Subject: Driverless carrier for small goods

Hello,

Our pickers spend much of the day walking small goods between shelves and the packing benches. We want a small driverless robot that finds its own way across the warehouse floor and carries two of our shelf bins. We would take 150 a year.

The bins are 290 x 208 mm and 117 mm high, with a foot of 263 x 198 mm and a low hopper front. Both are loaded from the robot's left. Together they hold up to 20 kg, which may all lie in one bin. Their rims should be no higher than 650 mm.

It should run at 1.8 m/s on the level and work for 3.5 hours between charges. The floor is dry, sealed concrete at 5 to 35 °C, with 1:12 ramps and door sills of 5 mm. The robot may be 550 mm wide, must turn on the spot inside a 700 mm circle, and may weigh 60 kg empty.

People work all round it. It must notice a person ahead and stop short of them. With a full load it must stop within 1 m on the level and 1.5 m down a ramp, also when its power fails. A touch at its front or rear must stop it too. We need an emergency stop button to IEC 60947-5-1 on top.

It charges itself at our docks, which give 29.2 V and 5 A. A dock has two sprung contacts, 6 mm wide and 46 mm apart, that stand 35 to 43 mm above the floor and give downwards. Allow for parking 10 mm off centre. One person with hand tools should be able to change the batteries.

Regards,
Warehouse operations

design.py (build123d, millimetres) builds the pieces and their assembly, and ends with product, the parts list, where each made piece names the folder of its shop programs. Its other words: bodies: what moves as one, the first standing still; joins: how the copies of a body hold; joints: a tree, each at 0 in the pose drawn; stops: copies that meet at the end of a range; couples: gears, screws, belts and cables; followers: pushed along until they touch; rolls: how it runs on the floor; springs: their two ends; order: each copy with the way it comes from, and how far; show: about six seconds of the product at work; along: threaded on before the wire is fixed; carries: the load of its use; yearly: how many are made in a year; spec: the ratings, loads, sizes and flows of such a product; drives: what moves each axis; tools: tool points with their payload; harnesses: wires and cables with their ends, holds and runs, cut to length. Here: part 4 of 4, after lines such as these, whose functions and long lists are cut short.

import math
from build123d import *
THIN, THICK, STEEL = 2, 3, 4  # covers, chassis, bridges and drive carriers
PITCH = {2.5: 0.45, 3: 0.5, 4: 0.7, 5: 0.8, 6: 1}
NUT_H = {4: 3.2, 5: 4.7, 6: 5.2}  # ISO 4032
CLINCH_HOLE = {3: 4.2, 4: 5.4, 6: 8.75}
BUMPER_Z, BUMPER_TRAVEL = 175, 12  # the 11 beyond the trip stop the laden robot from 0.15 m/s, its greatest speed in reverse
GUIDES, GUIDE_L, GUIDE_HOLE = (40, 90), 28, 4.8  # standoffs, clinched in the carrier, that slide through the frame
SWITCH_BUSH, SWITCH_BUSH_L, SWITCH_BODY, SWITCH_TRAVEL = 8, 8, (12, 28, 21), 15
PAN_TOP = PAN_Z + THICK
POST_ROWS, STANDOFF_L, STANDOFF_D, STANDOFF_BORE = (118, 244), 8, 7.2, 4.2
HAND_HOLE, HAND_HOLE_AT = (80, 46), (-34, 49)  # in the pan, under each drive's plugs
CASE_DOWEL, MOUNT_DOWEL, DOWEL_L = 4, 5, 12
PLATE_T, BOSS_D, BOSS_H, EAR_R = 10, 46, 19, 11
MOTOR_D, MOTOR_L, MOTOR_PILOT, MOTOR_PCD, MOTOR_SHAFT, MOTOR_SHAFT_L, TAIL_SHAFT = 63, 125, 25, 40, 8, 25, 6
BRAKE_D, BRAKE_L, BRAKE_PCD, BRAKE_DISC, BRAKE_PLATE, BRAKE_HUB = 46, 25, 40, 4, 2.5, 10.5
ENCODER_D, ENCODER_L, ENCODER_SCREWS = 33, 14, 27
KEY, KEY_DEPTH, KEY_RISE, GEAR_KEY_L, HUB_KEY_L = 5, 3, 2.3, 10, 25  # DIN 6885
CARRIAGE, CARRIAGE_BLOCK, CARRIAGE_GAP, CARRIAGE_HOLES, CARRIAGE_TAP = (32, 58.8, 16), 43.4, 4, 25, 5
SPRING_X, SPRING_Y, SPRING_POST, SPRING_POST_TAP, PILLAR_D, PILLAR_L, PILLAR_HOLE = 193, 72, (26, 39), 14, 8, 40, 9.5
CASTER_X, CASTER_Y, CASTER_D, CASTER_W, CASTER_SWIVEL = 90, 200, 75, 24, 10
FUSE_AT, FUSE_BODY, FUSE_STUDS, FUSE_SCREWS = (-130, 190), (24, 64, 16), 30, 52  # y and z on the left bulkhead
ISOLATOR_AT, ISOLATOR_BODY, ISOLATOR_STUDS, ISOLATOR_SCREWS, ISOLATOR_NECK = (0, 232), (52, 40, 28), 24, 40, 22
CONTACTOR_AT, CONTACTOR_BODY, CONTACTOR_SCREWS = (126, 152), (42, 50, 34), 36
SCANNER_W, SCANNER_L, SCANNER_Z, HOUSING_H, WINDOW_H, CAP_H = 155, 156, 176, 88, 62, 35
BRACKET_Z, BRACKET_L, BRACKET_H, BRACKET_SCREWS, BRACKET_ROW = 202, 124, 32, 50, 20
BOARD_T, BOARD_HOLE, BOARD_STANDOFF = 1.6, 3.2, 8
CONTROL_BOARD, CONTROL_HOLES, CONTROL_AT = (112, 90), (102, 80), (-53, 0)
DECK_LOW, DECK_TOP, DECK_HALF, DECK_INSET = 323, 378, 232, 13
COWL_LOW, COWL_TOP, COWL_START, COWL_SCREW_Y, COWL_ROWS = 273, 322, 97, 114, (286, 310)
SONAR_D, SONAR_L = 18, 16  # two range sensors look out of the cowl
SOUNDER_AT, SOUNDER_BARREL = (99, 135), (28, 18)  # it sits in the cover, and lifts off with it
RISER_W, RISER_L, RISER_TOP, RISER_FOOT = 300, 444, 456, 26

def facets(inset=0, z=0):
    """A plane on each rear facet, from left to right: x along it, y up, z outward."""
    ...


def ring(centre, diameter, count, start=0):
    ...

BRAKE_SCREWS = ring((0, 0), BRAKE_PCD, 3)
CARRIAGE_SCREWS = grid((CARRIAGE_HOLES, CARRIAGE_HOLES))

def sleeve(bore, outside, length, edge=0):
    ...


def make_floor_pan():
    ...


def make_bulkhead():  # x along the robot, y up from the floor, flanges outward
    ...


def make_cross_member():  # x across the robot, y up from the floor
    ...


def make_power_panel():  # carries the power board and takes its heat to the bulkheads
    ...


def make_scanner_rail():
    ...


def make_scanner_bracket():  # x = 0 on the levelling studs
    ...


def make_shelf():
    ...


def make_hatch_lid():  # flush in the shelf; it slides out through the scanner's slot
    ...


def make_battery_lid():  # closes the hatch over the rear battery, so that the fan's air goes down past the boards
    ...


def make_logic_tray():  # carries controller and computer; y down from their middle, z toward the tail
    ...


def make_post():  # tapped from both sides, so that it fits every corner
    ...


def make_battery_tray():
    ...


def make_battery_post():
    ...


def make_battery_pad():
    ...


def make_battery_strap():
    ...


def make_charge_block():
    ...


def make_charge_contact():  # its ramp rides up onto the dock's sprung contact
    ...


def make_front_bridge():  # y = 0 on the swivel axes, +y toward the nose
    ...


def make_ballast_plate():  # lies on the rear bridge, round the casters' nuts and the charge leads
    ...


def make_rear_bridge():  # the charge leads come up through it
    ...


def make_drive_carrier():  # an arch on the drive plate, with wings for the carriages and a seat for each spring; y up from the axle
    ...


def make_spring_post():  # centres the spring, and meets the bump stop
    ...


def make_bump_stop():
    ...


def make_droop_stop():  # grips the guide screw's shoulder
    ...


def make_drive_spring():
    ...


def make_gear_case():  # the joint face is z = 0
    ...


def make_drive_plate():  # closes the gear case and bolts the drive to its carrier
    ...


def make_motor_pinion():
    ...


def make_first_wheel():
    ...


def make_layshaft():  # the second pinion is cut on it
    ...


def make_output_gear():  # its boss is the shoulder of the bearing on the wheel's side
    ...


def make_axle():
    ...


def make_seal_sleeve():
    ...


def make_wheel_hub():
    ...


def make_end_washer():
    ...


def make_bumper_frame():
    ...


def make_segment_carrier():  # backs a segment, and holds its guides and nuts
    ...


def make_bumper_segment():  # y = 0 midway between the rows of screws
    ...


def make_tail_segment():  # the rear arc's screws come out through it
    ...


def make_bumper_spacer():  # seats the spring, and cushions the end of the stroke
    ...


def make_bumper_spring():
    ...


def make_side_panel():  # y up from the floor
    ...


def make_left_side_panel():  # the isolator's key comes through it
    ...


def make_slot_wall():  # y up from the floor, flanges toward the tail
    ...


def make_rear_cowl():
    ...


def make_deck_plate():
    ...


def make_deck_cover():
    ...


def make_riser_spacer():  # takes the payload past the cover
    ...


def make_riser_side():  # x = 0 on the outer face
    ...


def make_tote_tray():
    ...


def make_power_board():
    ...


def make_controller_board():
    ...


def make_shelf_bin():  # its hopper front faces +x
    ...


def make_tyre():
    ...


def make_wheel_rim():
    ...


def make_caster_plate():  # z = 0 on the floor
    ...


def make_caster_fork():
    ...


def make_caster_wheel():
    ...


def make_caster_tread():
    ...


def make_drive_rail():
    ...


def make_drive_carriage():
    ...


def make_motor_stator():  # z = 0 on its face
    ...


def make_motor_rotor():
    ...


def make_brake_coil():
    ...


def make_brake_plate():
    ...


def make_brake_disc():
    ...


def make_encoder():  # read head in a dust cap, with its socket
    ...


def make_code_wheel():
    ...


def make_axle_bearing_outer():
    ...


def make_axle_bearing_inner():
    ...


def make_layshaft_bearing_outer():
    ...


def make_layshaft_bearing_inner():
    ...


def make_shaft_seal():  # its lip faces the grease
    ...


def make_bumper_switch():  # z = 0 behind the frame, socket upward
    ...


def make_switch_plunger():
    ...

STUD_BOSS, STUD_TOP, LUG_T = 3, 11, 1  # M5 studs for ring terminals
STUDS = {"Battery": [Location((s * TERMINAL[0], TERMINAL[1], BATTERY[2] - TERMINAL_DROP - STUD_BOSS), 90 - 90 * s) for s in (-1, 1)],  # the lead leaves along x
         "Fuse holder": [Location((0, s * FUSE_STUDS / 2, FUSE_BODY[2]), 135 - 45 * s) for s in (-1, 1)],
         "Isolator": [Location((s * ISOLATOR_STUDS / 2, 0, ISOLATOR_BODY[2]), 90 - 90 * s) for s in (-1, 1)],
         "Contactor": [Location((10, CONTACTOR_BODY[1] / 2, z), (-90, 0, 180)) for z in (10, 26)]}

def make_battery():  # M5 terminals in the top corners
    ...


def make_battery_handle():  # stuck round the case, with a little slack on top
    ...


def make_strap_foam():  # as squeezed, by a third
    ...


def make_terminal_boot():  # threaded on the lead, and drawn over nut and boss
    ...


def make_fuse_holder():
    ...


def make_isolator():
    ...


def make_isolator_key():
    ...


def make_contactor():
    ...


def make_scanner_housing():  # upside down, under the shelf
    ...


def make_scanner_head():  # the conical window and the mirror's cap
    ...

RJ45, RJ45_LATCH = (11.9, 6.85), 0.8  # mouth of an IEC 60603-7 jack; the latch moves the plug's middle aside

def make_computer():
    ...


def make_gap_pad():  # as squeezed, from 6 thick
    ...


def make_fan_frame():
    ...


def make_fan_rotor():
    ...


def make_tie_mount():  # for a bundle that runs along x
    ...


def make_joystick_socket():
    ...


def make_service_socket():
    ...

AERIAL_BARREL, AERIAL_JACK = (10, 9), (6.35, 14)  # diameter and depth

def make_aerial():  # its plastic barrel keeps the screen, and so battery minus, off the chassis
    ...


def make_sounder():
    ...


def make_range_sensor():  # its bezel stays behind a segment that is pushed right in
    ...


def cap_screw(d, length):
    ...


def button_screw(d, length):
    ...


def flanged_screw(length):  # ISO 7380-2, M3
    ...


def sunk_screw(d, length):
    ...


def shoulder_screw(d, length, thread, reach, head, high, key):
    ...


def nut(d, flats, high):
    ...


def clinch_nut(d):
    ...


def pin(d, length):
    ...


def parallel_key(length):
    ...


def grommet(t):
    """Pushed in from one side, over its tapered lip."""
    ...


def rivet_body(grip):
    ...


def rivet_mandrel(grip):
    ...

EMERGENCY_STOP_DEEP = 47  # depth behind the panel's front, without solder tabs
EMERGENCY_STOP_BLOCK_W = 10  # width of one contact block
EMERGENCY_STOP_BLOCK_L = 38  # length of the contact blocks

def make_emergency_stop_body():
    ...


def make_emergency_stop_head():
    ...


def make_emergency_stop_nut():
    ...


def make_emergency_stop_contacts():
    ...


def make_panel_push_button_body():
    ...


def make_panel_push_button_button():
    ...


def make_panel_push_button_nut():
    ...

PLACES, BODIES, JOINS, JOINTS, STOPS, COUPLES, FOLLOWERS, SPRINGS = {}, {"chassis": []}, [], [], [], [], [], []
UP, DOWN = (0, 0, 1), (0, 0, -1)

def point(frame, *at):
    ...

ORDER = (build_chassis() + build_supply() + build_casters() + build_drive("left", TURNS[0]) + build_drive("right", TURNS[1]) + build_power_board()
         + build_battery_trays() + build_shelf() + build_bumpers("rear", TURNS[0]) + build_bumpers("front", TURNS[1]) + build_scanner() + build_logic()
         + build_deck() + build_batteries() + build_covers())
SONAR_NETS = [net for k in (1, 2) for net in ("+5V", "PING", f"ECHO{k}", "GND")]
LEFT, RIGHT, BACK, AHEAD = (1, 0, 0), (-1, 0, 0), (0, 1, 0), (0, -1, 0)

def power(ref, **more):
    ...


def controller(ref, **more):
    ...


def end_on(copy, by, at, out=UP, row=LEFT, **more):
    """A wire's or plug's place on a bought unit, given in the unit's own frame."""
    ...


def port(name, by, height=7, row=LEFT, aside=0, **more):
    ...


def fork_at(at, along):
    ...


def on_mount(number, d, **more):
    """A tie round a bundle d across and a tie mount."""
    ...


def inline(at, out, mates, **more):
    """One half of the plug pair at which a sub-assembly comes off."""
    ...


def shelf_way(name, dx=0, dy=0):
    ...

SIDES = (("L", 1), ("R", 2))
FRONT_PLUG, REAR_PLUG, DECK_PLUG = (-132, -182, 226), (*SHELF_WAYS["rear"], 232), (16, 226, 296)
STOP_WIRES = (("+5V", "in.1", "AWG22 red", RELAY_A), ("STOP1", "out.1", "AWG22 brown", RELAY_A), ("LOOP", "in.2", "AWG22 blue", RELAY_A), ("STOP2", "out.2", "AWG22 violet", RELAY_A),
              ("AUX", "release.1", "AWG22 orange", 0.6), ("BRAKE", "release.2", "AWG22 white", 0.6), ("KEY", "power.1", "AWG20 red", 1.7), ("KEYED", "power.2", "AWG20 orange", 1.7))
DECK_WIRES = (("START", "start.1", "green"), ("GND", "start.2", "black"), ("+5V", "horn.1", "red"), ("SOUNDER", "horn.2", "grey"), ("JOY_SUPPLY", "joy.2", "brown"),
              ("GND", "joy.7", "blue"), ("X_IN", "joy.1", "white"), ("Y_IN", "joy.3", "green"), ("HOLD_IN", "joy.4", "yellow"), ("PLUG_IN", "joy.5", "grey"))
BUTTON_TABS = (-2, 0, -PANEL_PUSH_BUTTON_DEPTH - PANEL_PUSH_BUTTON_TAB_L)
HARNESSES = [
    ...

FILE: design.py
    {"name": "Range", "after": "@logic",
     "ends": {"ctl": controller("J9"), **{s: end_on(f"Range sensor-{k}", "JST PA 4", (0, 0, -SONAR_L - 5), DOWN, keyed="labelled L and R") for s, k in SIDES}},
     "holds": {"y": fork_at((-12, 216, 330), DOWN)},
     "runs": [{"via": ["ctl", 45, "y"], "cover": "sleeve"}, {"via": ["y", 100, [12, 206, 304], [40, 222, 302], "L"], "cover": "twisted"},
              {"via": ["y", 90, [-14, 230, 292], [-40, 236, 284], "R"], "cover": "twisted"}],
     "wires": [[net, f"ctl.{k + 1}", f"{'LR'[k // 4]}.{k % 4 + 1}", f"AWG26 {('red', 'yellow', 'green', 'black')[k % 4]}", 0.02] for k, net in enumerate(SONAR_NETS)]},
    {"name": "Stop", "after": "@shelf", "ends": {"pwr": power("J6"), "deck": inline(DECK_PLUG, DOWN, "Buttons.base", after="@deck")},
     "runs": [{"via": ["pwr", 70, *shelf_way("stop", -3), "deck"], "cover": "yellow sleeve"}],
     "wires": [[net, f"pwr.{k}", f"deck.{k}", wire, amps] for k, (net, _, wire, amps) in enumerate(STOP_WIRES, 1)]},
    {"name": "Buttons", "after": "Stop contacts-1",  # wired on the bench, like the next
     "ends": {"base": inline(DECK_PLUG, UP, "Stop.deck", after="@deck"),
              **{name: end_on(copy, "solder", BUTTON_TABS, DOWN, pitch=4) for name, copy in (("release", "Push button-2"), ("power", "Power button-1"))},
              **{name: end_on("Stop contacts-1", "ferrule", (0, s * EMERGENCY_STOP_BLOCK_L / 2, 8 - EMERGENCY_STOP_DEEP), (0, s, 0), pitch=EMERGENCY_STOP_BLOCK_W)
                 for name, s in (("in", 1), ("out", -1))}},
     "holds": {"y": fork_at((-45, 238, 318), RIGHT)},
     "runs": [["base", 65, [-16, 236, 326], "in"], ["base", 65, [46, 238, 324], "out"], {"via": ["base", 75, [-8, 232, 318], "y"], "cover": "sleeve"},
              ["y", 30, "release"], ["y", 55, "power"]],
     "wires": [[net, f"base.{k}", pin, wire, amps] for k, (net, pin, wire, amps) in enumerate(STOP_WIRES, 1)]},
    {"name": "Deck", "after": "Tie mount-3",
     "ends": {"ctl": controller("J7", after="@deck"), "start": end_on("Push button-1", "solder", BUTTON_TABS, DOWN, pitch=4),
              "horn": end_on("Sounder-1", "JST PA 2", (0, 0, -SOUNDER_BARREL[1] - 5), DOWN), "joy": end_on("Joystick socket-1", "lead", (0, 0, -14), DOWN, pitch=1.3)},
     "holds": {"y": fork_at((CONTROL_AT[0], 214, 318), UP), "t1": on_mount(3, 3), "t2": on_mount(4, 3)},
     "runs": [{"via": ["ctl", 45, "y"], "cover": "sleeve"}, ["y", 55, "start"], ["y", 80, "joy"],
              {"via": ["y", 70, "t1", 136, "t2", 170, [146, 190, 340], [112, 145, 322], "horn"], "cover": "twisted"}],
     "wires": [[net, f"ctl.{k}", pin, f"AWG26 {colour}", 0.06] for k, (net, pin, colour) in enumerate(DECK_WIRES, 1)]},
    {"name": "Aerial", "after": "@deck", "ends": {"pc": port("aerial", "SMA", 9), "air": end_on("Aerial-1", "SMA", (0, 0, -AERIAL_JACK[1]), DOWN)},
     "runs": [["pc", 50, "air"]], "cables": [{"kind": "RG316 coax", "d": 2.5, "from": "pc", "to": "air"}]},
    {"name": "Network", "after": "@deck",
     "ends": {"pc": port("network", "RJ45", 14, aside=-RJ45_LATCH), "io": end_on("Service socket-1", "RJ45", (0, RJ45_LATCH, -26), DOWN)},
     "runs": [["pc", 50, "io"]], "cables": [{"kind": "Cat6 slim patch cable", "d": 3.6, "from": "pc", "to": "io"}]},
]

# ================================================================ the list of pieces
SHEET, BAR = "aluminium 5052-H32", "aluminium 6061-T6"  # the first folds; the second is cut, and takes knocks
WHITE, BLACK = "#f2f2f6 paint", "#1b1a22 paint"


def thread(d, start, end, at=(0, 0), male=False, pitch=None):
    return {"male": male, "d": d, "pitch": pitch or PITCH[d], "from": [*at, start], "to": [*at, end]}


def stud_threads(piece):
    return [{**thread(5, 0, 0, male=True), "from": point(stud, 0, 0, STUD_BOSS), "to": point(stud, 0, 0, STUD_TOP)} for stud in STUDS[piece]]


def bought(name, finish, grams, material=None, threads=(), **more):
    return {"bought": name, "finish": finish, "grams": grams, **({"material": material} if material else {}), **({"threads": list(threads)} if threads else {}), **more}


MADE = {
    (SHEET, "aluminium"): ("Floor pan", "Bulkhead", "Cross member", "Power panel", "Scanner rail", "Scanner bracket", "Battery tray", "Battery strap", "Battery lid", "Logic tray"),
    (SHEET, WHITE): ("Slot wall",),
    (BAR, WHITE): ("Bumper segment", "Tail segment", "Side panel", "Left side panel"),
    (SHEET, BLACK): ("Bumper frame", "Rear cowl"),
    (BAR, "#1b1a22 anodised"): ("Segment carrier",),
    (SHEET, "#6e6c7c paint"): ("Shelf", "Hatch lid"),
    (SHEET, "polished aluminium"): ("Riser side",),
    (BAR, "aluminium"): ("Deck plate", "Spring post", "Battery post", "Gear case", "Drive plate", "Wheel hub", "Riser spacer"),
    (BAR, BLACK): ("Post",),
    ("mild steel S235", "zinc steel"): ("Front bridge", "Rear bridge", "Ballast plate", "Drive carrier", "End washer"),
    ("alloy steel 42CrMo4", "steel"): ("Axle", "Layshaft", "Motor pinion", "First wheel", "Seal sleeve"),
    ("case-hardening steel 16MnCr5", "steel"): ("Output gear",),
    ("spring steel", "blackened steel"): ("Drive spring",),
    ("stainless steel 304", "stainless steel"): ("Bumper spring",),
    ("acetal (POM)", "black plastic"): ("Charge block",),
    ("TPE", "black rubber"): ("Bumper spacer",),
    ("copper", "nickel"): ("Charge contact",),
    ("rubber EPDM", "black rubber"): ("Battery pad", "Bump stop", "Droop stop"),
    ("ABS", "#f2f2f6 plastic"): ("Deck cover",),
    ("phenolic laminate", "#7a4526 plastic"): ("Tote tray",),
    ("FR4", "green"): ("Power board", "Controller board"),
}
STANDARD = {
    **{f"Cap screw M{size}": f"ISO4762 M{size}" for size in ("2.5x20", "3x8", "3x12", "3x14", "3x30", "4x20", "5x16", "6x14", "6x16")},
    **{f"Button screw M{size}": f"ISO7380 M{size}" for size in ("3x6", "4x8", "4x10", "4x12", "4x20", "6x12", "6x16")},
    **{f"Sunk screw M{size}": f"ISO10642 M{size}" for size in ("4x8", "4x12", "6x20")},
    "Nut M4": "ISO4032 M4", "Nut M5": "ISO4032 M5", "Nut M6": "ISO4032 M6", "Switch nut": "ISO4035 M8x0.75", **{f"Clinch nut M{d}": f"CLINCH M{d}" for d in CLINCH_HOLE},
    "Levelling stud": "STUD M6x30", "Board standoff": "STANDOFF M3x8", "Bumper guide": "STANDOFF M3x28",
    "Case dowel": "ISO2338 4x12", "Mount dowel": "ISO2338 5x14",
    "Axle bearing outer": "BEARING 6202", "Axle bearing inner": "BEARING 6202", "Layshaft bearing outer": "BEARING 608", "Layshaft bearing inner": "BEARING 608",
}
MOTOR = "brushed DC motor 63 x 125, 24 V 97 W, 3970 rpm, 0.233 N m, 4.9 A, 4200 rpm unloaded, double shaft, steel end shield, 4.8 mm tabs"
BRAKE = "spring-applied brake 0.4 N m, 24 V, bore 6, 46 x 25, with socket"
ENCODER = "optical kit encoder, 500 lines, quadrature, 5 V, bore 6"
WHEEL = "drive wheel 190 x 48, foam-filled grey tyre on a four-bolt rim, 75 kg"
CASTER = "swivel castor, top plate 60 x 60, 75 x 24 grey rubber, thread guards, 50 kg"
SLIDE = "profile rail and carriage miniature 15, long, sealed and greased, tapped M3 x 5, rail 100 long, 6.37 kN"
SWITCH = "overtravel plunger microswitch, M8 bush, changeover, 3 A 30 V, trips at 1 mm and 2 N, travel 15 mm"
SCANNER = "laser scanner, 180 degrees, 24 V 20 W, RS-232, 155 x 156 x 210"
ISOLATOR = "battery isolator switch 48 V, two poles: 100 A on studs and 15 A on 6.3 mm tabs, with detents and a long key"
STOP = "emergency stop button 22 mm, 40 mm head, twist release, 2 NC"
BUTTON, LATCHING = "panel push button 16 mm, momentary, flush, 3 A", "panel push button 16 mm, latching, flush, 3 A"
JOYSTICK, SERVICE = "M12 panel socket, 8 pins, with leads", "RJ45 panel coupler, screened, 22 mm"
AERIAL, SOUNDER, BLOWER = "stub aerial 2.4 GHz, insulated M10 panel mount, SMA", "panel sounder 5 V 0.3 W, 28 mm", "axial fan 40 x 40 x 10, 12 V 1 W"
SONAR = "ultrasonic range sensor, M18 panel mount, 5 V, 0.05 to 2 m, 60 degree beam, trigger and echo, with socket"
RIVETS = {"Short": "blind rivet ISO 15977 4 x 10, aluminium, set in a 5 mm stack", "Long": "blind rivet 4 x 10, dome, aluminium, grip 5 to 6.5"}
UNITS = {
    "Shelf bin": bought("shelf bin 290 x 208 x 117, hopper front", "#3450c8 plastic", 300, "PP"),
    "Tyre": bought(WHEEL, "#74727e rubber", 620, "rubber"),
    "Wheel rim": bought(WHEEL, "aluminium", 270, "aluminium A380"),
    "Caster plate": bought(CASTER, "zinc steel", 105, "mild steel S235"),
    "Caster fork": bought(CASTER, "zinc steel", 90, "mild steel S235"),
    "Caster wheel": bought(CASTER, "#a9b0cc plastic", 50, "PP"),
    "Caster tread": bought(CASTER, "#74727e rubber", 45, "rubber"),
    "Motor stator": bought(MOTOR, "black paint", 1150, "mild steel S235", [thread(5, 0, -10, at) for at in ring((0, 0), MOTOR_PCD, 4)]
                           + [thread(3, -MOTOR_L, 8 - MOTOR_L, at) for at in BRAKE_SCREWS]),
    "Motor rotor": bought(MOTOR, "steel", 550, "steel C45"),
    "Brake coil": bought(BRAKE, "zinc steel", 148, "mild steel S235", [thread(2.5, BRAKE_L, BRAKE_L - 8, at) for at in ring((0, 0), ENCODER_SCREWS, 2, 90)]),
    "Brake plate": bought(BRAKE, "steel", 29, "mild steel S235"),
    "Brake disc": bought(BRAKE, "blackened steel", 13),
    "Encoder": bought(ENCODER, "black plastic", 12),
    "Code wheel": bought(ENCODER, "aluminium", 2),
    "Shaft seal": bought("shaft seal 20 x 30 x 7, DIN 3760 A", "black rubber", 4, "rubber NBR"),
    "Gear key": bought("parallel key DIN 6885 A 5 x 5 x 10", "steel", 2, "steel C45"),
    "Hub key": bought("parallel key DIN 6885 A 5 x 5 x 25", "steel", 5, "steel C45"),
    "Drive rail": bought(SLIDE, "ground steel", 106, "bearing steel"),
    "Drive carriage": bought(SLIDE, "ground steel", 92, "bearing steel", [thread(3, CARRIAGE[2], CARRIAGE[2] - CARRIAGE_TAP, at) for at in CARRIAGE_SCREWS]),
    "Spring guide screw": bought("shoulder screw 8 x 40, M6, ISO 7379, 12.9", "blackened steel", 23, "alloy steel 12.9", [thread(6, -2.6, -11, male=True)]),
    "Bumper guide screw": bought("button head screw with collar, M3 x 6, ISO 7380-2, 10.9", "blackened steel", 0.6, "alloy steel 10.9", [thread(3, 0, -6, male=True)]),
    "Sunk screw M4x60": bought("countersunk socket screw M4 x 60, threaded to the head, brass", "brass", 6, "brass C360", [thread(4, -2.5, -60, male=True)]),
    "Terminal boot": bought("insulating boot for an M5 stud and its ring terminal", "black rubber", 1, "rubber", flexible=True),
    "Bumper switch": bought(SWITCH, "black plastic", 12, "PBT-GF30", [thread(SWITCH_BUSH, 0, SWITCH_BUSH_L, male=True, pitch=0.75)]),
    "Switch plunger": bought(SWITCH, "red plastic", 0.5, "acetal (POM)"),
    "Battery": bought("sealed lead-acid battery 12 V 18 Ah, M5 terminals", "dark grey plastic", 5600, "ABS", stud_threads("Battery")),
    "Battery handle": bought("self-adhesive polyester carrying strap 25 x 1, 20 kg, off the roll", "black plastic", 13, "PET", flexible=True),
    "Strap foam": bought("self-adhesive EPDM foam tape, 25 wide and 10 thick, off the roll", "black rubber", 1.5, "foam"),
    "Fuse holder": bought("MIDI fuse holder with fuse 30 A 58 V", "black plastic", 45, None, [thread(4, 0, 9, at) for at in ring((0, 0), FUSE_SCREWS, 2, 90)] + stud_threads("Fuse holder")),
    "Isolator": bought(ISOLATOR, "black plastic", 110, None, [thread(4, 0, 9, at) for at in ring((0, 0), ISOLATOR_SCREWS, 2)] + stud_threads("Isolator")),
    "Isolator key": bought(ISOLATOR, "red plastic", 8),
    "Contactor": bought("DC contactor 50 A, coil 24 V 2.4 W with leads", "grey plastic", 130, None, [thread(4, 0, 9, at) for at in ring((0, 0), CONTACTOR_SCREWS, 2, 90)] + stud_threads("Contactor")),
    "Scanner housing": bought(SCANNER, "#2f6fb5 paint", 2900, "aluminium A380", [
        {"male": False, "d": 6, "pitch": 1, "from": [s * SCANNER_W / 2, y, z], "to": [s * (SCANNER_W / 2 - 11), y, z]}
        for s in (-1, 1) for y, z in ring((0, BRACKET_Z + BRACKET_ROW - SCANNER_Z), BRACKET_SCREWS, 2)]),
    "Scanner head": bought(SCANNER, "#08080c plastic", 1600),
    "Computer": bought("embedded computer module, PC/104 size, 12 V 10 W, two RS-232 ports, Ethernet and WLAN", "#1f5f3a plastic", 170),
    "Gap pad": bought("thermal gap pad 66 x 16 x 6, 3 W/mK, self-adhesive", "grey rubber", 15, "silicone"),
    "Fan frame": bought(BLOWER, "black plastic", 9),
    "Fan rotor": bought(BLOWER, "dark grey plastic", 6),
    "Stop body": bought(STOP, "black plastic", 14, "PA6", [thread(22, -13, -0.5, male=True, pitch=1.5)]),
    "Stop head": bought(STOP, "red plastic", 14, "PA6"),
    "Stop nut": bought(STOP, "grey plastic", 4, "PA6", [thread(22, -8, -2, pitch=1.5)]),
    "Stop contacts": bought(STOP, "grey plastic", 28, "PA6"),
    "Push button": bought(BUTTON, "stainless steel", 14, "stainless steel 304", [thread(16, 0, -15, male=True, pitch=1)]),
    "Button cap": bought(BUTTON, "stainless steel", 2.3, "stainless steel 304"),
    "Button nut": bought(BUTTON, "nickel", 2.4, "brass C360", [thread(16, -2, -5, pitch=1)]),
    "Power button": bought(LATCHING, "stainless steel", 14, "stainless steel 304", [thread(16, 0, -15, male=True, pitch=1)]),
    "Power cap": bought(LATCHING, "stainless steel", 2.3, "stainless steel 304"),
    "Power nut": bought(LATCHING, "nickel", 2.4, "brass C360", [thread(16, -2, -5, pitch=1)]),
    "Tie mount": bought("cable tie mount 19 x 19, self-adhesive", "white plastic", 1, "PA6"),
    "Joystick socket": bought(JOYSTICK, "nickel", 16, "brass C360", [thread(12, 0, -14, male=True, pitch=1)]),
    "Joystick nut": bought(JOYSTICK, "nickel", 2, "brass C360", [thread(12, 0, 3, pitch=1)]),
    "Service socket": bought(SERVICE, "black plastic", 18, "PA6", [thread(22, 0, -26, male=True, pitch=1.5)]),
    "Service nut": bought(SERVICE, "black plastic", 2, "PA6", [thread(22, 0, 5, pitch=1.5)]),
    "Aerial": bought(AERIAL, "black plastic", 12, None, [thread(AERIAL_BARREL[0], 0, -AERIAL_BARREL[1], male=True, pitch=0.75)]),
    "Aerial nut": bought(AERIAL, "black plastic", 0.3, "PA6", [thread(AERIAL_BARREL[0], 0, 3, pitch=0.75)]),
    "Sounder": bought(SOUNDER, "black plastic", 35, "PA6", [thread(SOUNDER_BARREL[0], 0, -SOUNDER_BARREL[1], male=True, pitch=1.5)]),
    "Sounder nut": bought(SOUNDER, "black plastic", 3, "PA6", [thread(SOUNDER_BARREL[0], 0, 5, pitch=1.5)]),
    "Range sensor": bought(SONAR, "black plastic", 10, "PBT-GF30", [thread(SONAR_D, 0, -SONAR_L, male=True, pitch=1)]),
    "Sensor nut": bought(SONAR, "black plastic", 1, "PA6", [thread(SONAR_D, 0, 4, pitch=1)]),
    **{f"{kind} rivet body": bought(size, "aluminium", 0.38, "aluminium AlMg3.5", set=True) for kind, size in RIVETS.items()},
    **{f"{kind} rivet mandrel": bought(size, "zinc steel", 0.43, "mild steel") for kind, size in RIVETS.items()},
    "Thin grommet": bought("quick-fit grommet, hole 20, bore 16, 2 mm panel", "black rubber", 2, "rubber", flexible=True),
    "Thick grommet": bought("quick-fit grommet, hole 20, bore 16, 3 mm panel", "black rubber", 2, "rubber", flexible=True),
    "Bridge grommet": bought("quick-fit grommet, hole 20, bore 16, 4 mm panel", "black rubber", 2, "rubber", flexible=True),
    "Panel standoff": bought("self-clinching standoff, plain bore 4.2, for a 7.2 hole, 10 long", "zinc steel", 2, "mild steel"),
    "Segment screw": {"bought": "ISO7380 M4x8", "finish": "steel"},
}


def copies(piece, shape):
    return [place * shape for place in PLACES[piece]]


if __name__ == "__main__":
    assembly = Compound(children=[
        *copies("Floor pan", make_floor_pan()),  # Floor pan
        *copies("Bulkhead", make_bulkhead()),  # Bulkhead
        *copies("Cross member", make_cross_member()),  # Cross member
        *copies("Power panel", make_power_panel()),  # Power panel
        *copies("Scanner rail", make_scanner_rail()),  # Scanner rail
        *copies("Scanner bracket", make_scanner_bracket()),  # Scanner bracket
        *copies("Battery tray", make_battery_tray()),  # Battery tray
        *copies("Battery strap", make_battery_strap()),  # Battery strap
        *copies("Battery post", make_battery_post()),  # Battery post
        *copies("Battery lid", make_battery_lid()),  # Battery lid
        *copies("Logic tray", make_logic_tray()),  # Logic tray
        *copies("Slot wall", make_slot_wall()),  # Slot wall
        *copies("Bumper segment", make_bumper_segment()),  # Bumper segment
        *copies("Tail segment", make_tail_segment()),  # Tail segment
        *copies("Side panel", make_side_panel()),  # Side panel
        *copies("Left side panel", make_left_side_panel()),  # Left side panel
        *copies("Bumper frame", make_bumper_frame()),  # Bumper frame
        *copies("Rear cowl", make_rear_cowl()),  # Rear cowl
        *copies("Segment carrier", make_segment_carrier()),  # Segment carrier
        *copies("Shelf", make_shelf()),  # Shelf
        *copies("Hatch lid", make_hatch_lid()),  # Hatch lid
        *copies("Riser side", make_riser_side()),  # Riser side
        *copies("Deck plate", make_deck_plate()),  # Deck plate
        *copies("Rear bridge", make_rear_bridge()),  # Rear bridge
        *copies("Ballast plate", make_ballast_plate()),  # Ballast plate
        *copies("Gear case", make_gear_case()),  # Gear case
        *copies("Drive plate", make_drive_plate()),  # Drive plate
        *copies("Wheel hub", make_wheel_hub()),  # Wheel hub
        *copies("Riser spacer", make_riser_spacer()),  # Riser spacer
        *copies("Post", make_post()),  # Post
        *copies("Front bridge", make_front_bridge()),  # Front bridge
        *copies("End washer", make_end_washer()),  # End washer
        *copies("Drive carrier", make_drive_carrier()),  # Drive carrier
        *copies("Spring post", make_spring_post()),  # Spring post
        *copies("Axle", make_axle()),  # Axle
        *copies("Layshaft", make_layshaft()),  # Layshaft
        *copies("Motor pinion", make_motor_pinion()),  # Motor pinion
        *copies("First wheel", make_first_wheel()),  # First wheel
        *copies("Seal sleeve", make_seal_sleeve()),  # Seal sleeve
        *copies("Output gear", make_output_gear()),  # Output gear
        *copies("Drive spring", make_drive_spring()),  # Drive spring
        *copies("Bumper spring", make_bumper_spring()),  # Bumper spring
        *copies("Bumper spacer", make_bumper_spacer()),  # Bumper spacer
        *copies("Charge block", make_charge_block()),  # Charge block
        *copies("Charge contact", make_charge_contact()),  # Charge contact
        *copies("Battery pad", make_battery_pad()),  # Battery pad
        *copies("Bump stop", make_bump_stop()),  # Bump stop
        *copies("Droop stop", make_droop_stop()),  # Droop stop
        *copies("Deck cover", make_deck_cover()),  # Deck cover
        *copies("Tote tray", make_tote_tray()),  # Tote tray
        *copies("Power board", make_power_board()),  # Power board
        *copies("Controller board", make_controller_board()),  # Controller board
        *copies("Cap screw M2.5x20", cap_screw(2.5, 20)),  # Cap screw M2.5x20
        *copies("Cap screw M3x8", cap_screw(3, 8)),  # Cap screw M3x8
        *copies("Cap screw M3x12", cap_screw(3, 12)),  # Cap screw M3x12
        *copies("Cap screw M3x14", cap_screw(3, 14)),  # Cap screw M3x14
        *copies("Cap screw M3x30", cap_screw(3, 30)),  # Cap screw M3x30
        *copies("Cap screw M4x20", cap_screw(4, 20)),  # Cap screw M4x20
        *copies("Cap screw M5x16", cap_screw(5, 16)),  # Cap screw M5x16
        *copies("Cap screw M6x14", cap_screw(6, 14)),  # Cap screw M6x14
        *copies("Cap screw M6x16", cap_screw(6, 16)),  # Cap screw M6x16
        *copies("Button screw M3x6", button_screw(3, 6)),  # Button screw M3x6
        *copies("Button screw M4x8", button_screw(4, 8)),  # Button screw M4x8
        *copies("Button screw M4x10", button_screw(4, 10)),  # Button screw M4x10
        *copies("Button screw M4x12", button_screw(4, 12)),  # Button screw M4x12
        *copies("Button screw M4x20", button_screw(4, 20)),  # Button screw M4x20
        *copies("Button screw M6x12", button_screw(6, 12)),  # Button screw M6x12
        *copies("Button screw M6x16", button_screw(6, 16)),  # Button screw M6x16
        *copies("Sunk screw M4x8", sunk_screw(4, 8)),  # Sunk screw M4x8
        *copies("Sunk screw M4x12", sunk_screw(4, 12)),  # Sunk screw M4x12
        *copies("Sunk screw M4x60", sunk_screw(4, 60)),  # Sunk screw M4x60
        *copies("Sunk screw M6x20", sunk_screw(6, 20)),  # Sunk screw M6x20
        *copies("Nut M4", nut(4, 7, NUT_H[4])),  # Nut M4
        *copies("Nut M5", nut(5, 8, NUT_H[5])),  # Nut M5
        *copies("Nut M6", nut(6, 10, NUT_H[6])),  # Nut M6
        *copies("Switch nut", nut(SWITCH_BUSH, 13, 4)),  # Switch nut
        *copies("Clinch nut M3", clinch_nut(3)),  # Clinch nut M3
        *copies("Clinch nut M4", clinch_nut(4)),  # Clinch nut M4
        *copies("Clinch nut M6", clinch_nut(6)),  # Clinch nut M6
        *copies("Levelling stud", pin(6, 30)),  # Levelling stud
        *copies("Board standoff", sleeve(3, CLINCH_HOLE[3], BOARD_STANDOFF)),  # Board standoff
        *copies("Bumper guide", sleeve(3, CLINCH_HOLE[3], GUIDE_L)),  # Bumper guide
        *copies("Case dowel", pin(CASE_DOWEL, DOWEL_L)),  # Case dowel
        *copies("Mount dowel", pin(MOUNT_DOWEL, PLATE_T + STEEL)),  # Mount dowel
        *copies("Axle bearing outer", make_axle_bearing_outer()),  # Axle bearing outer
        *copies("Axle bearing inner", make_axle_bearing_inner()),  # Axle bearing inner
        *copies("Layshaft bearing outer", make_layshaft_bearing_outer()),  # Layshaft bearing outer
        *copies("Layshaft bearing inner", make_layshaft_bearing_inner()),  # Layshaft bearing inner
        *copies("Shelf bin", make_shelf_bin()),  # Shelf bin
        *copies("Tyre", make_tyre()),  # Tyre
        *copies("Wheel rim", make_wheel_rim()),  # Wheel rim
        *copies("Caster plate", make_caster_plate()),  # Caster plate
        *copies("Caster fork", make_caster_fork()),  # Caster fork
        *copies("Caster wheel", make_caster_wheel()),  # Caster wheel
        *copies("Caster tread", make_caster_tread()),  # Caster tread
        *copies("Motor stator", make_motor_stator()),  # Motor stator
        *copies("Motor rotor", make_motor_rotor()),  # Motor rotor
        *copies("Brake coil", make_brake_coil()),  # Brake coil
        *copies("Brake plate", make_brake_plate()),  # Brake plate
        *copies("Brake disc", make_brake_disc()),  # Brake disc
        *copies("Encoder", make_encoder()),  # Encoder
        *copies("Code wheel", make_code_wheel()),  # Code wheel
        *copies("Shaft seal", make_shaft_seal()),  # Shaft seal
        *copies("Gear key", parallel_key(GEAR_KEY_L)),  # Gear key
        *copies("Hub key", parallel_key(HUB_KEY_L)),  # Hub key
        *copies("Spring guide screw", shoulder_screw(PILLAR_D, PILLAR_L, 6, 11, 13, 5.5, 4)),  # Spring guide screw
        *copies("Drive rail", make_drive_rail()),  # Drive rail
        *copies("Drive carriage", make_drive_carriage()),  # Drive carriage
        *copies("Bumper guide screw", flanged_screw(6)),  # Bumper guide screw
        *copies("Bumper switch", make_bumper_switch()),  # Bumper switch
        *copies("Switch plunger", make_switch_plunger()),  # Switch plunger
        *copies("Battery", make_battery()),  # Battery
        *copies("Battery handle", make_battery_handle()),  # Battery handle
        *copies("Strap foam", make_strap_foam()),  # Strap foam
        *copies("Terminal boot", make_terminal_boot()),  # Terminal boot
        *copies("Fuse holder", make_fuse_holder()),  # Fuse holder
        *copies("Isolator", make_isolator()),  # Isolator
        *copies("Isolator key", make_isolator_key()),  # Isolator key
        *copies("Contactor", make_contactor()),  # Contactor
        *copies("Scanner housing", make_scanner_housing()),  # Scanner housing
        *copies("Scanner head", make_scanner_head()),  # Scanner head
        *copies("Computer", make_computer()),  # Computer
        *copies("Gap pad", make_gap_pad()),  # Gap pad
        *copies("Fan frame", make_fan_frame()),  # Fan frame
        *copies("Fan rotor", make_fan_rotor()),  # Fan rotor
        *copies("Stop body", make_emergency_stop_body()),  # Stop body
        *copies("Stop head", make_emergency_stop_head()),  # Stop head
        *copies("Stop nut", make_emergency_stop_nut()),  # Stop nut
        *copies("Stop contacts", make_emergency_stop_contacts()),  # Stop contacts
        *copies("Push button", make_panel_push_button_body()),  # Push button
        *copies("Button cap", make_panel_push_button_button()),  # Button cap
        *copies("Button nut", make_panel_push_button_nut()),  # Button nut
        *copies("Power button", make_panel_push_button_body()),  # Power button
        *copies("Power cap", make_panel_push_button_button()),  # Power cap
        *copies("Power nut", make_panel_push_button_nut()),  # Power nut
        *copies("Tie mount", make_tie_mount()),  # Tie mount
        *copies("Joystick socket", make_joystick_socket()),  # Joystick socket
        *copies("Joystick nut", nut(12, 15, 3)),  # Joystick nut
        *copies("Service socket", make_service_socket()),  # Service socket
        *copies("Service nut", nut(22, 27, 5)),  # Service nut
        *copies("Aerial", make_aerial()),  # Aerial
        *copies("Aerial nut", nut(AERIAL_BARREL[0], 14, 3)),  # Aerial nut
        *copies("Sounder", make_sounder()),  # Sounder
        *copies("Sounder nut", nut(SOUNDER_BARREL[0], 34, 5)),  # Sounder nut
        *copies("Range sensor", make_range_sensor()),  # Range sensor
        *copies("Sensor nut", nut(SONAR_D, 22, 4)),  # Sensor nut
        *copies("Short rivet body", rivet_body(THIN + THICK)),  # Short rivet body
        *copies("Long rivet body", rivet_body(2 * THICK)),  # Long rivet body
        *copies("Short rivet mandrel", rivet_mandrel(THIN + THICK)),  # Short rivet mandrel
        *copies("Long rivet mandrel", rivet_mandrel(2 * THICK)),  # Long rivet mandrel
        *copies("Thin grommet", grommet(THIN)),  # Thin grommet
        *copies("Thick grommet", grommet(THICK)),  # Thick grommet
        *copies("Bridge grommet", grommet(STEEL)),  # Bridge grommet
        *copies("Panel standoff", sleeve(STANDOFF_BORE, STANDOFF_D, STANDOFF_L + THIN)),  # Panel standoff
        *copies("Segment screw", button_screw(4, 8)),  # Segment screw
    ])

PAYLOAD_KG, PEAK_NM = 20, 8.6
CASTERS = [f"{end} {side}" for end in ("front", "rear") for side in ("left", "right")]
product = {
    "name": "Courier warehouse robot",
    "yearly": 150,
    "pieces": {
        **{name: {"folder": name.lower().replace(" ", "_"), "material": material, "finish": finish} for (material, finish), names in MADE.items() for name in names},
        **{name: {"bought": size} for name, size in STANDARD.items()},
        **UNITS,
    },
    "bodies": BODIES,
    "joins": JOINS,
    "joints": JOINTS,
    "stops": STOPS,
    "couples": COUPLES,
    "followers": FOLLOWERS,
    "springs": SPRINGS,
    # 0.233 N m x 20 x 0.9 is 4.19 N m; the controller holds each bridge to 10.5 A, which is 8.6 N m, and caps the speed at 1.8 m/s.
    "drives": [{"joint": f"{side} wheel", "by": [f"Motor stator-{k}", f"Motor rotor-{k}"], "rated": 4.1, "peak": PEAK_NM, "speed": 1085, "brake": True}
               for k, side in enumerate(("left", "right"), 1)],
    "tools": [{"on": "Tote tray-1", "at": [0, 0, RISER_TOP], "payload_kg": PAYLOAD_KG}],
    "rolls": {"along": [0, -1, 0], "wheels": [["left wheel", "Tyre-1"], ["right wheel", "Tyre-2"],
                                              *[[f"{name} caster", f"Caster tread-{k}"] for k, name in enumerate(CASTERS, 1)]]},
    "carries": [{"on": ["Tote tray-1"], "newtons": 10 * PAYLOAD_KG}],
    "harnesses": HARNESSES,
    "order": ORDER,
    "show": [
        {"move": {"roll": -150}, "seconds": 1.4},
        {"move": {"roll": 0, **{f"{name} swivel": 180 - CASTER_SWIVEL for name in CASTERS}}, "seconds": 0.8},
        {"move": {"roll": 700}, "seconds": 2.4},
        {"move": {"roll": 700 + BUMPER_TRAVEL, "front bumper 3": BUMPER_TRAVEL, "front bumper 4": BUMPER_TRAVEL}, "seconds": 0.3},
        {"move": {"roll": 700, "front bumper 3": 0, "front bumper 4": 0}, "seconds": 0.3},
        {"move": {"roll": 550, **{f"{name} swivel": -CASTER_SWIVEL for name in CASTERS}}, "seconds": 1.5},
    ],
    # The mass is the base's 47 kg, with its ballast, and an estimated 4 kg of riser and bins.
    "spec": {"size": [485, 590, 558], "grams": 51000, "volts": 24, "watts": 90, "run_hours": 3.5,
             "flows": [{"of": "air", "in": point(facets(DECK_INSET + 2 * THIN, (COWL_LOW + COWL_TOP) / 2)[4].location, 0, 0, 0), "out": [*HAND_HOLE_AT, PAN_TOP]}],
             "loads": [{"joint": f"{side} wheel", "newton_metres": PEAK_NM} for side in ("left", "right")]},
}
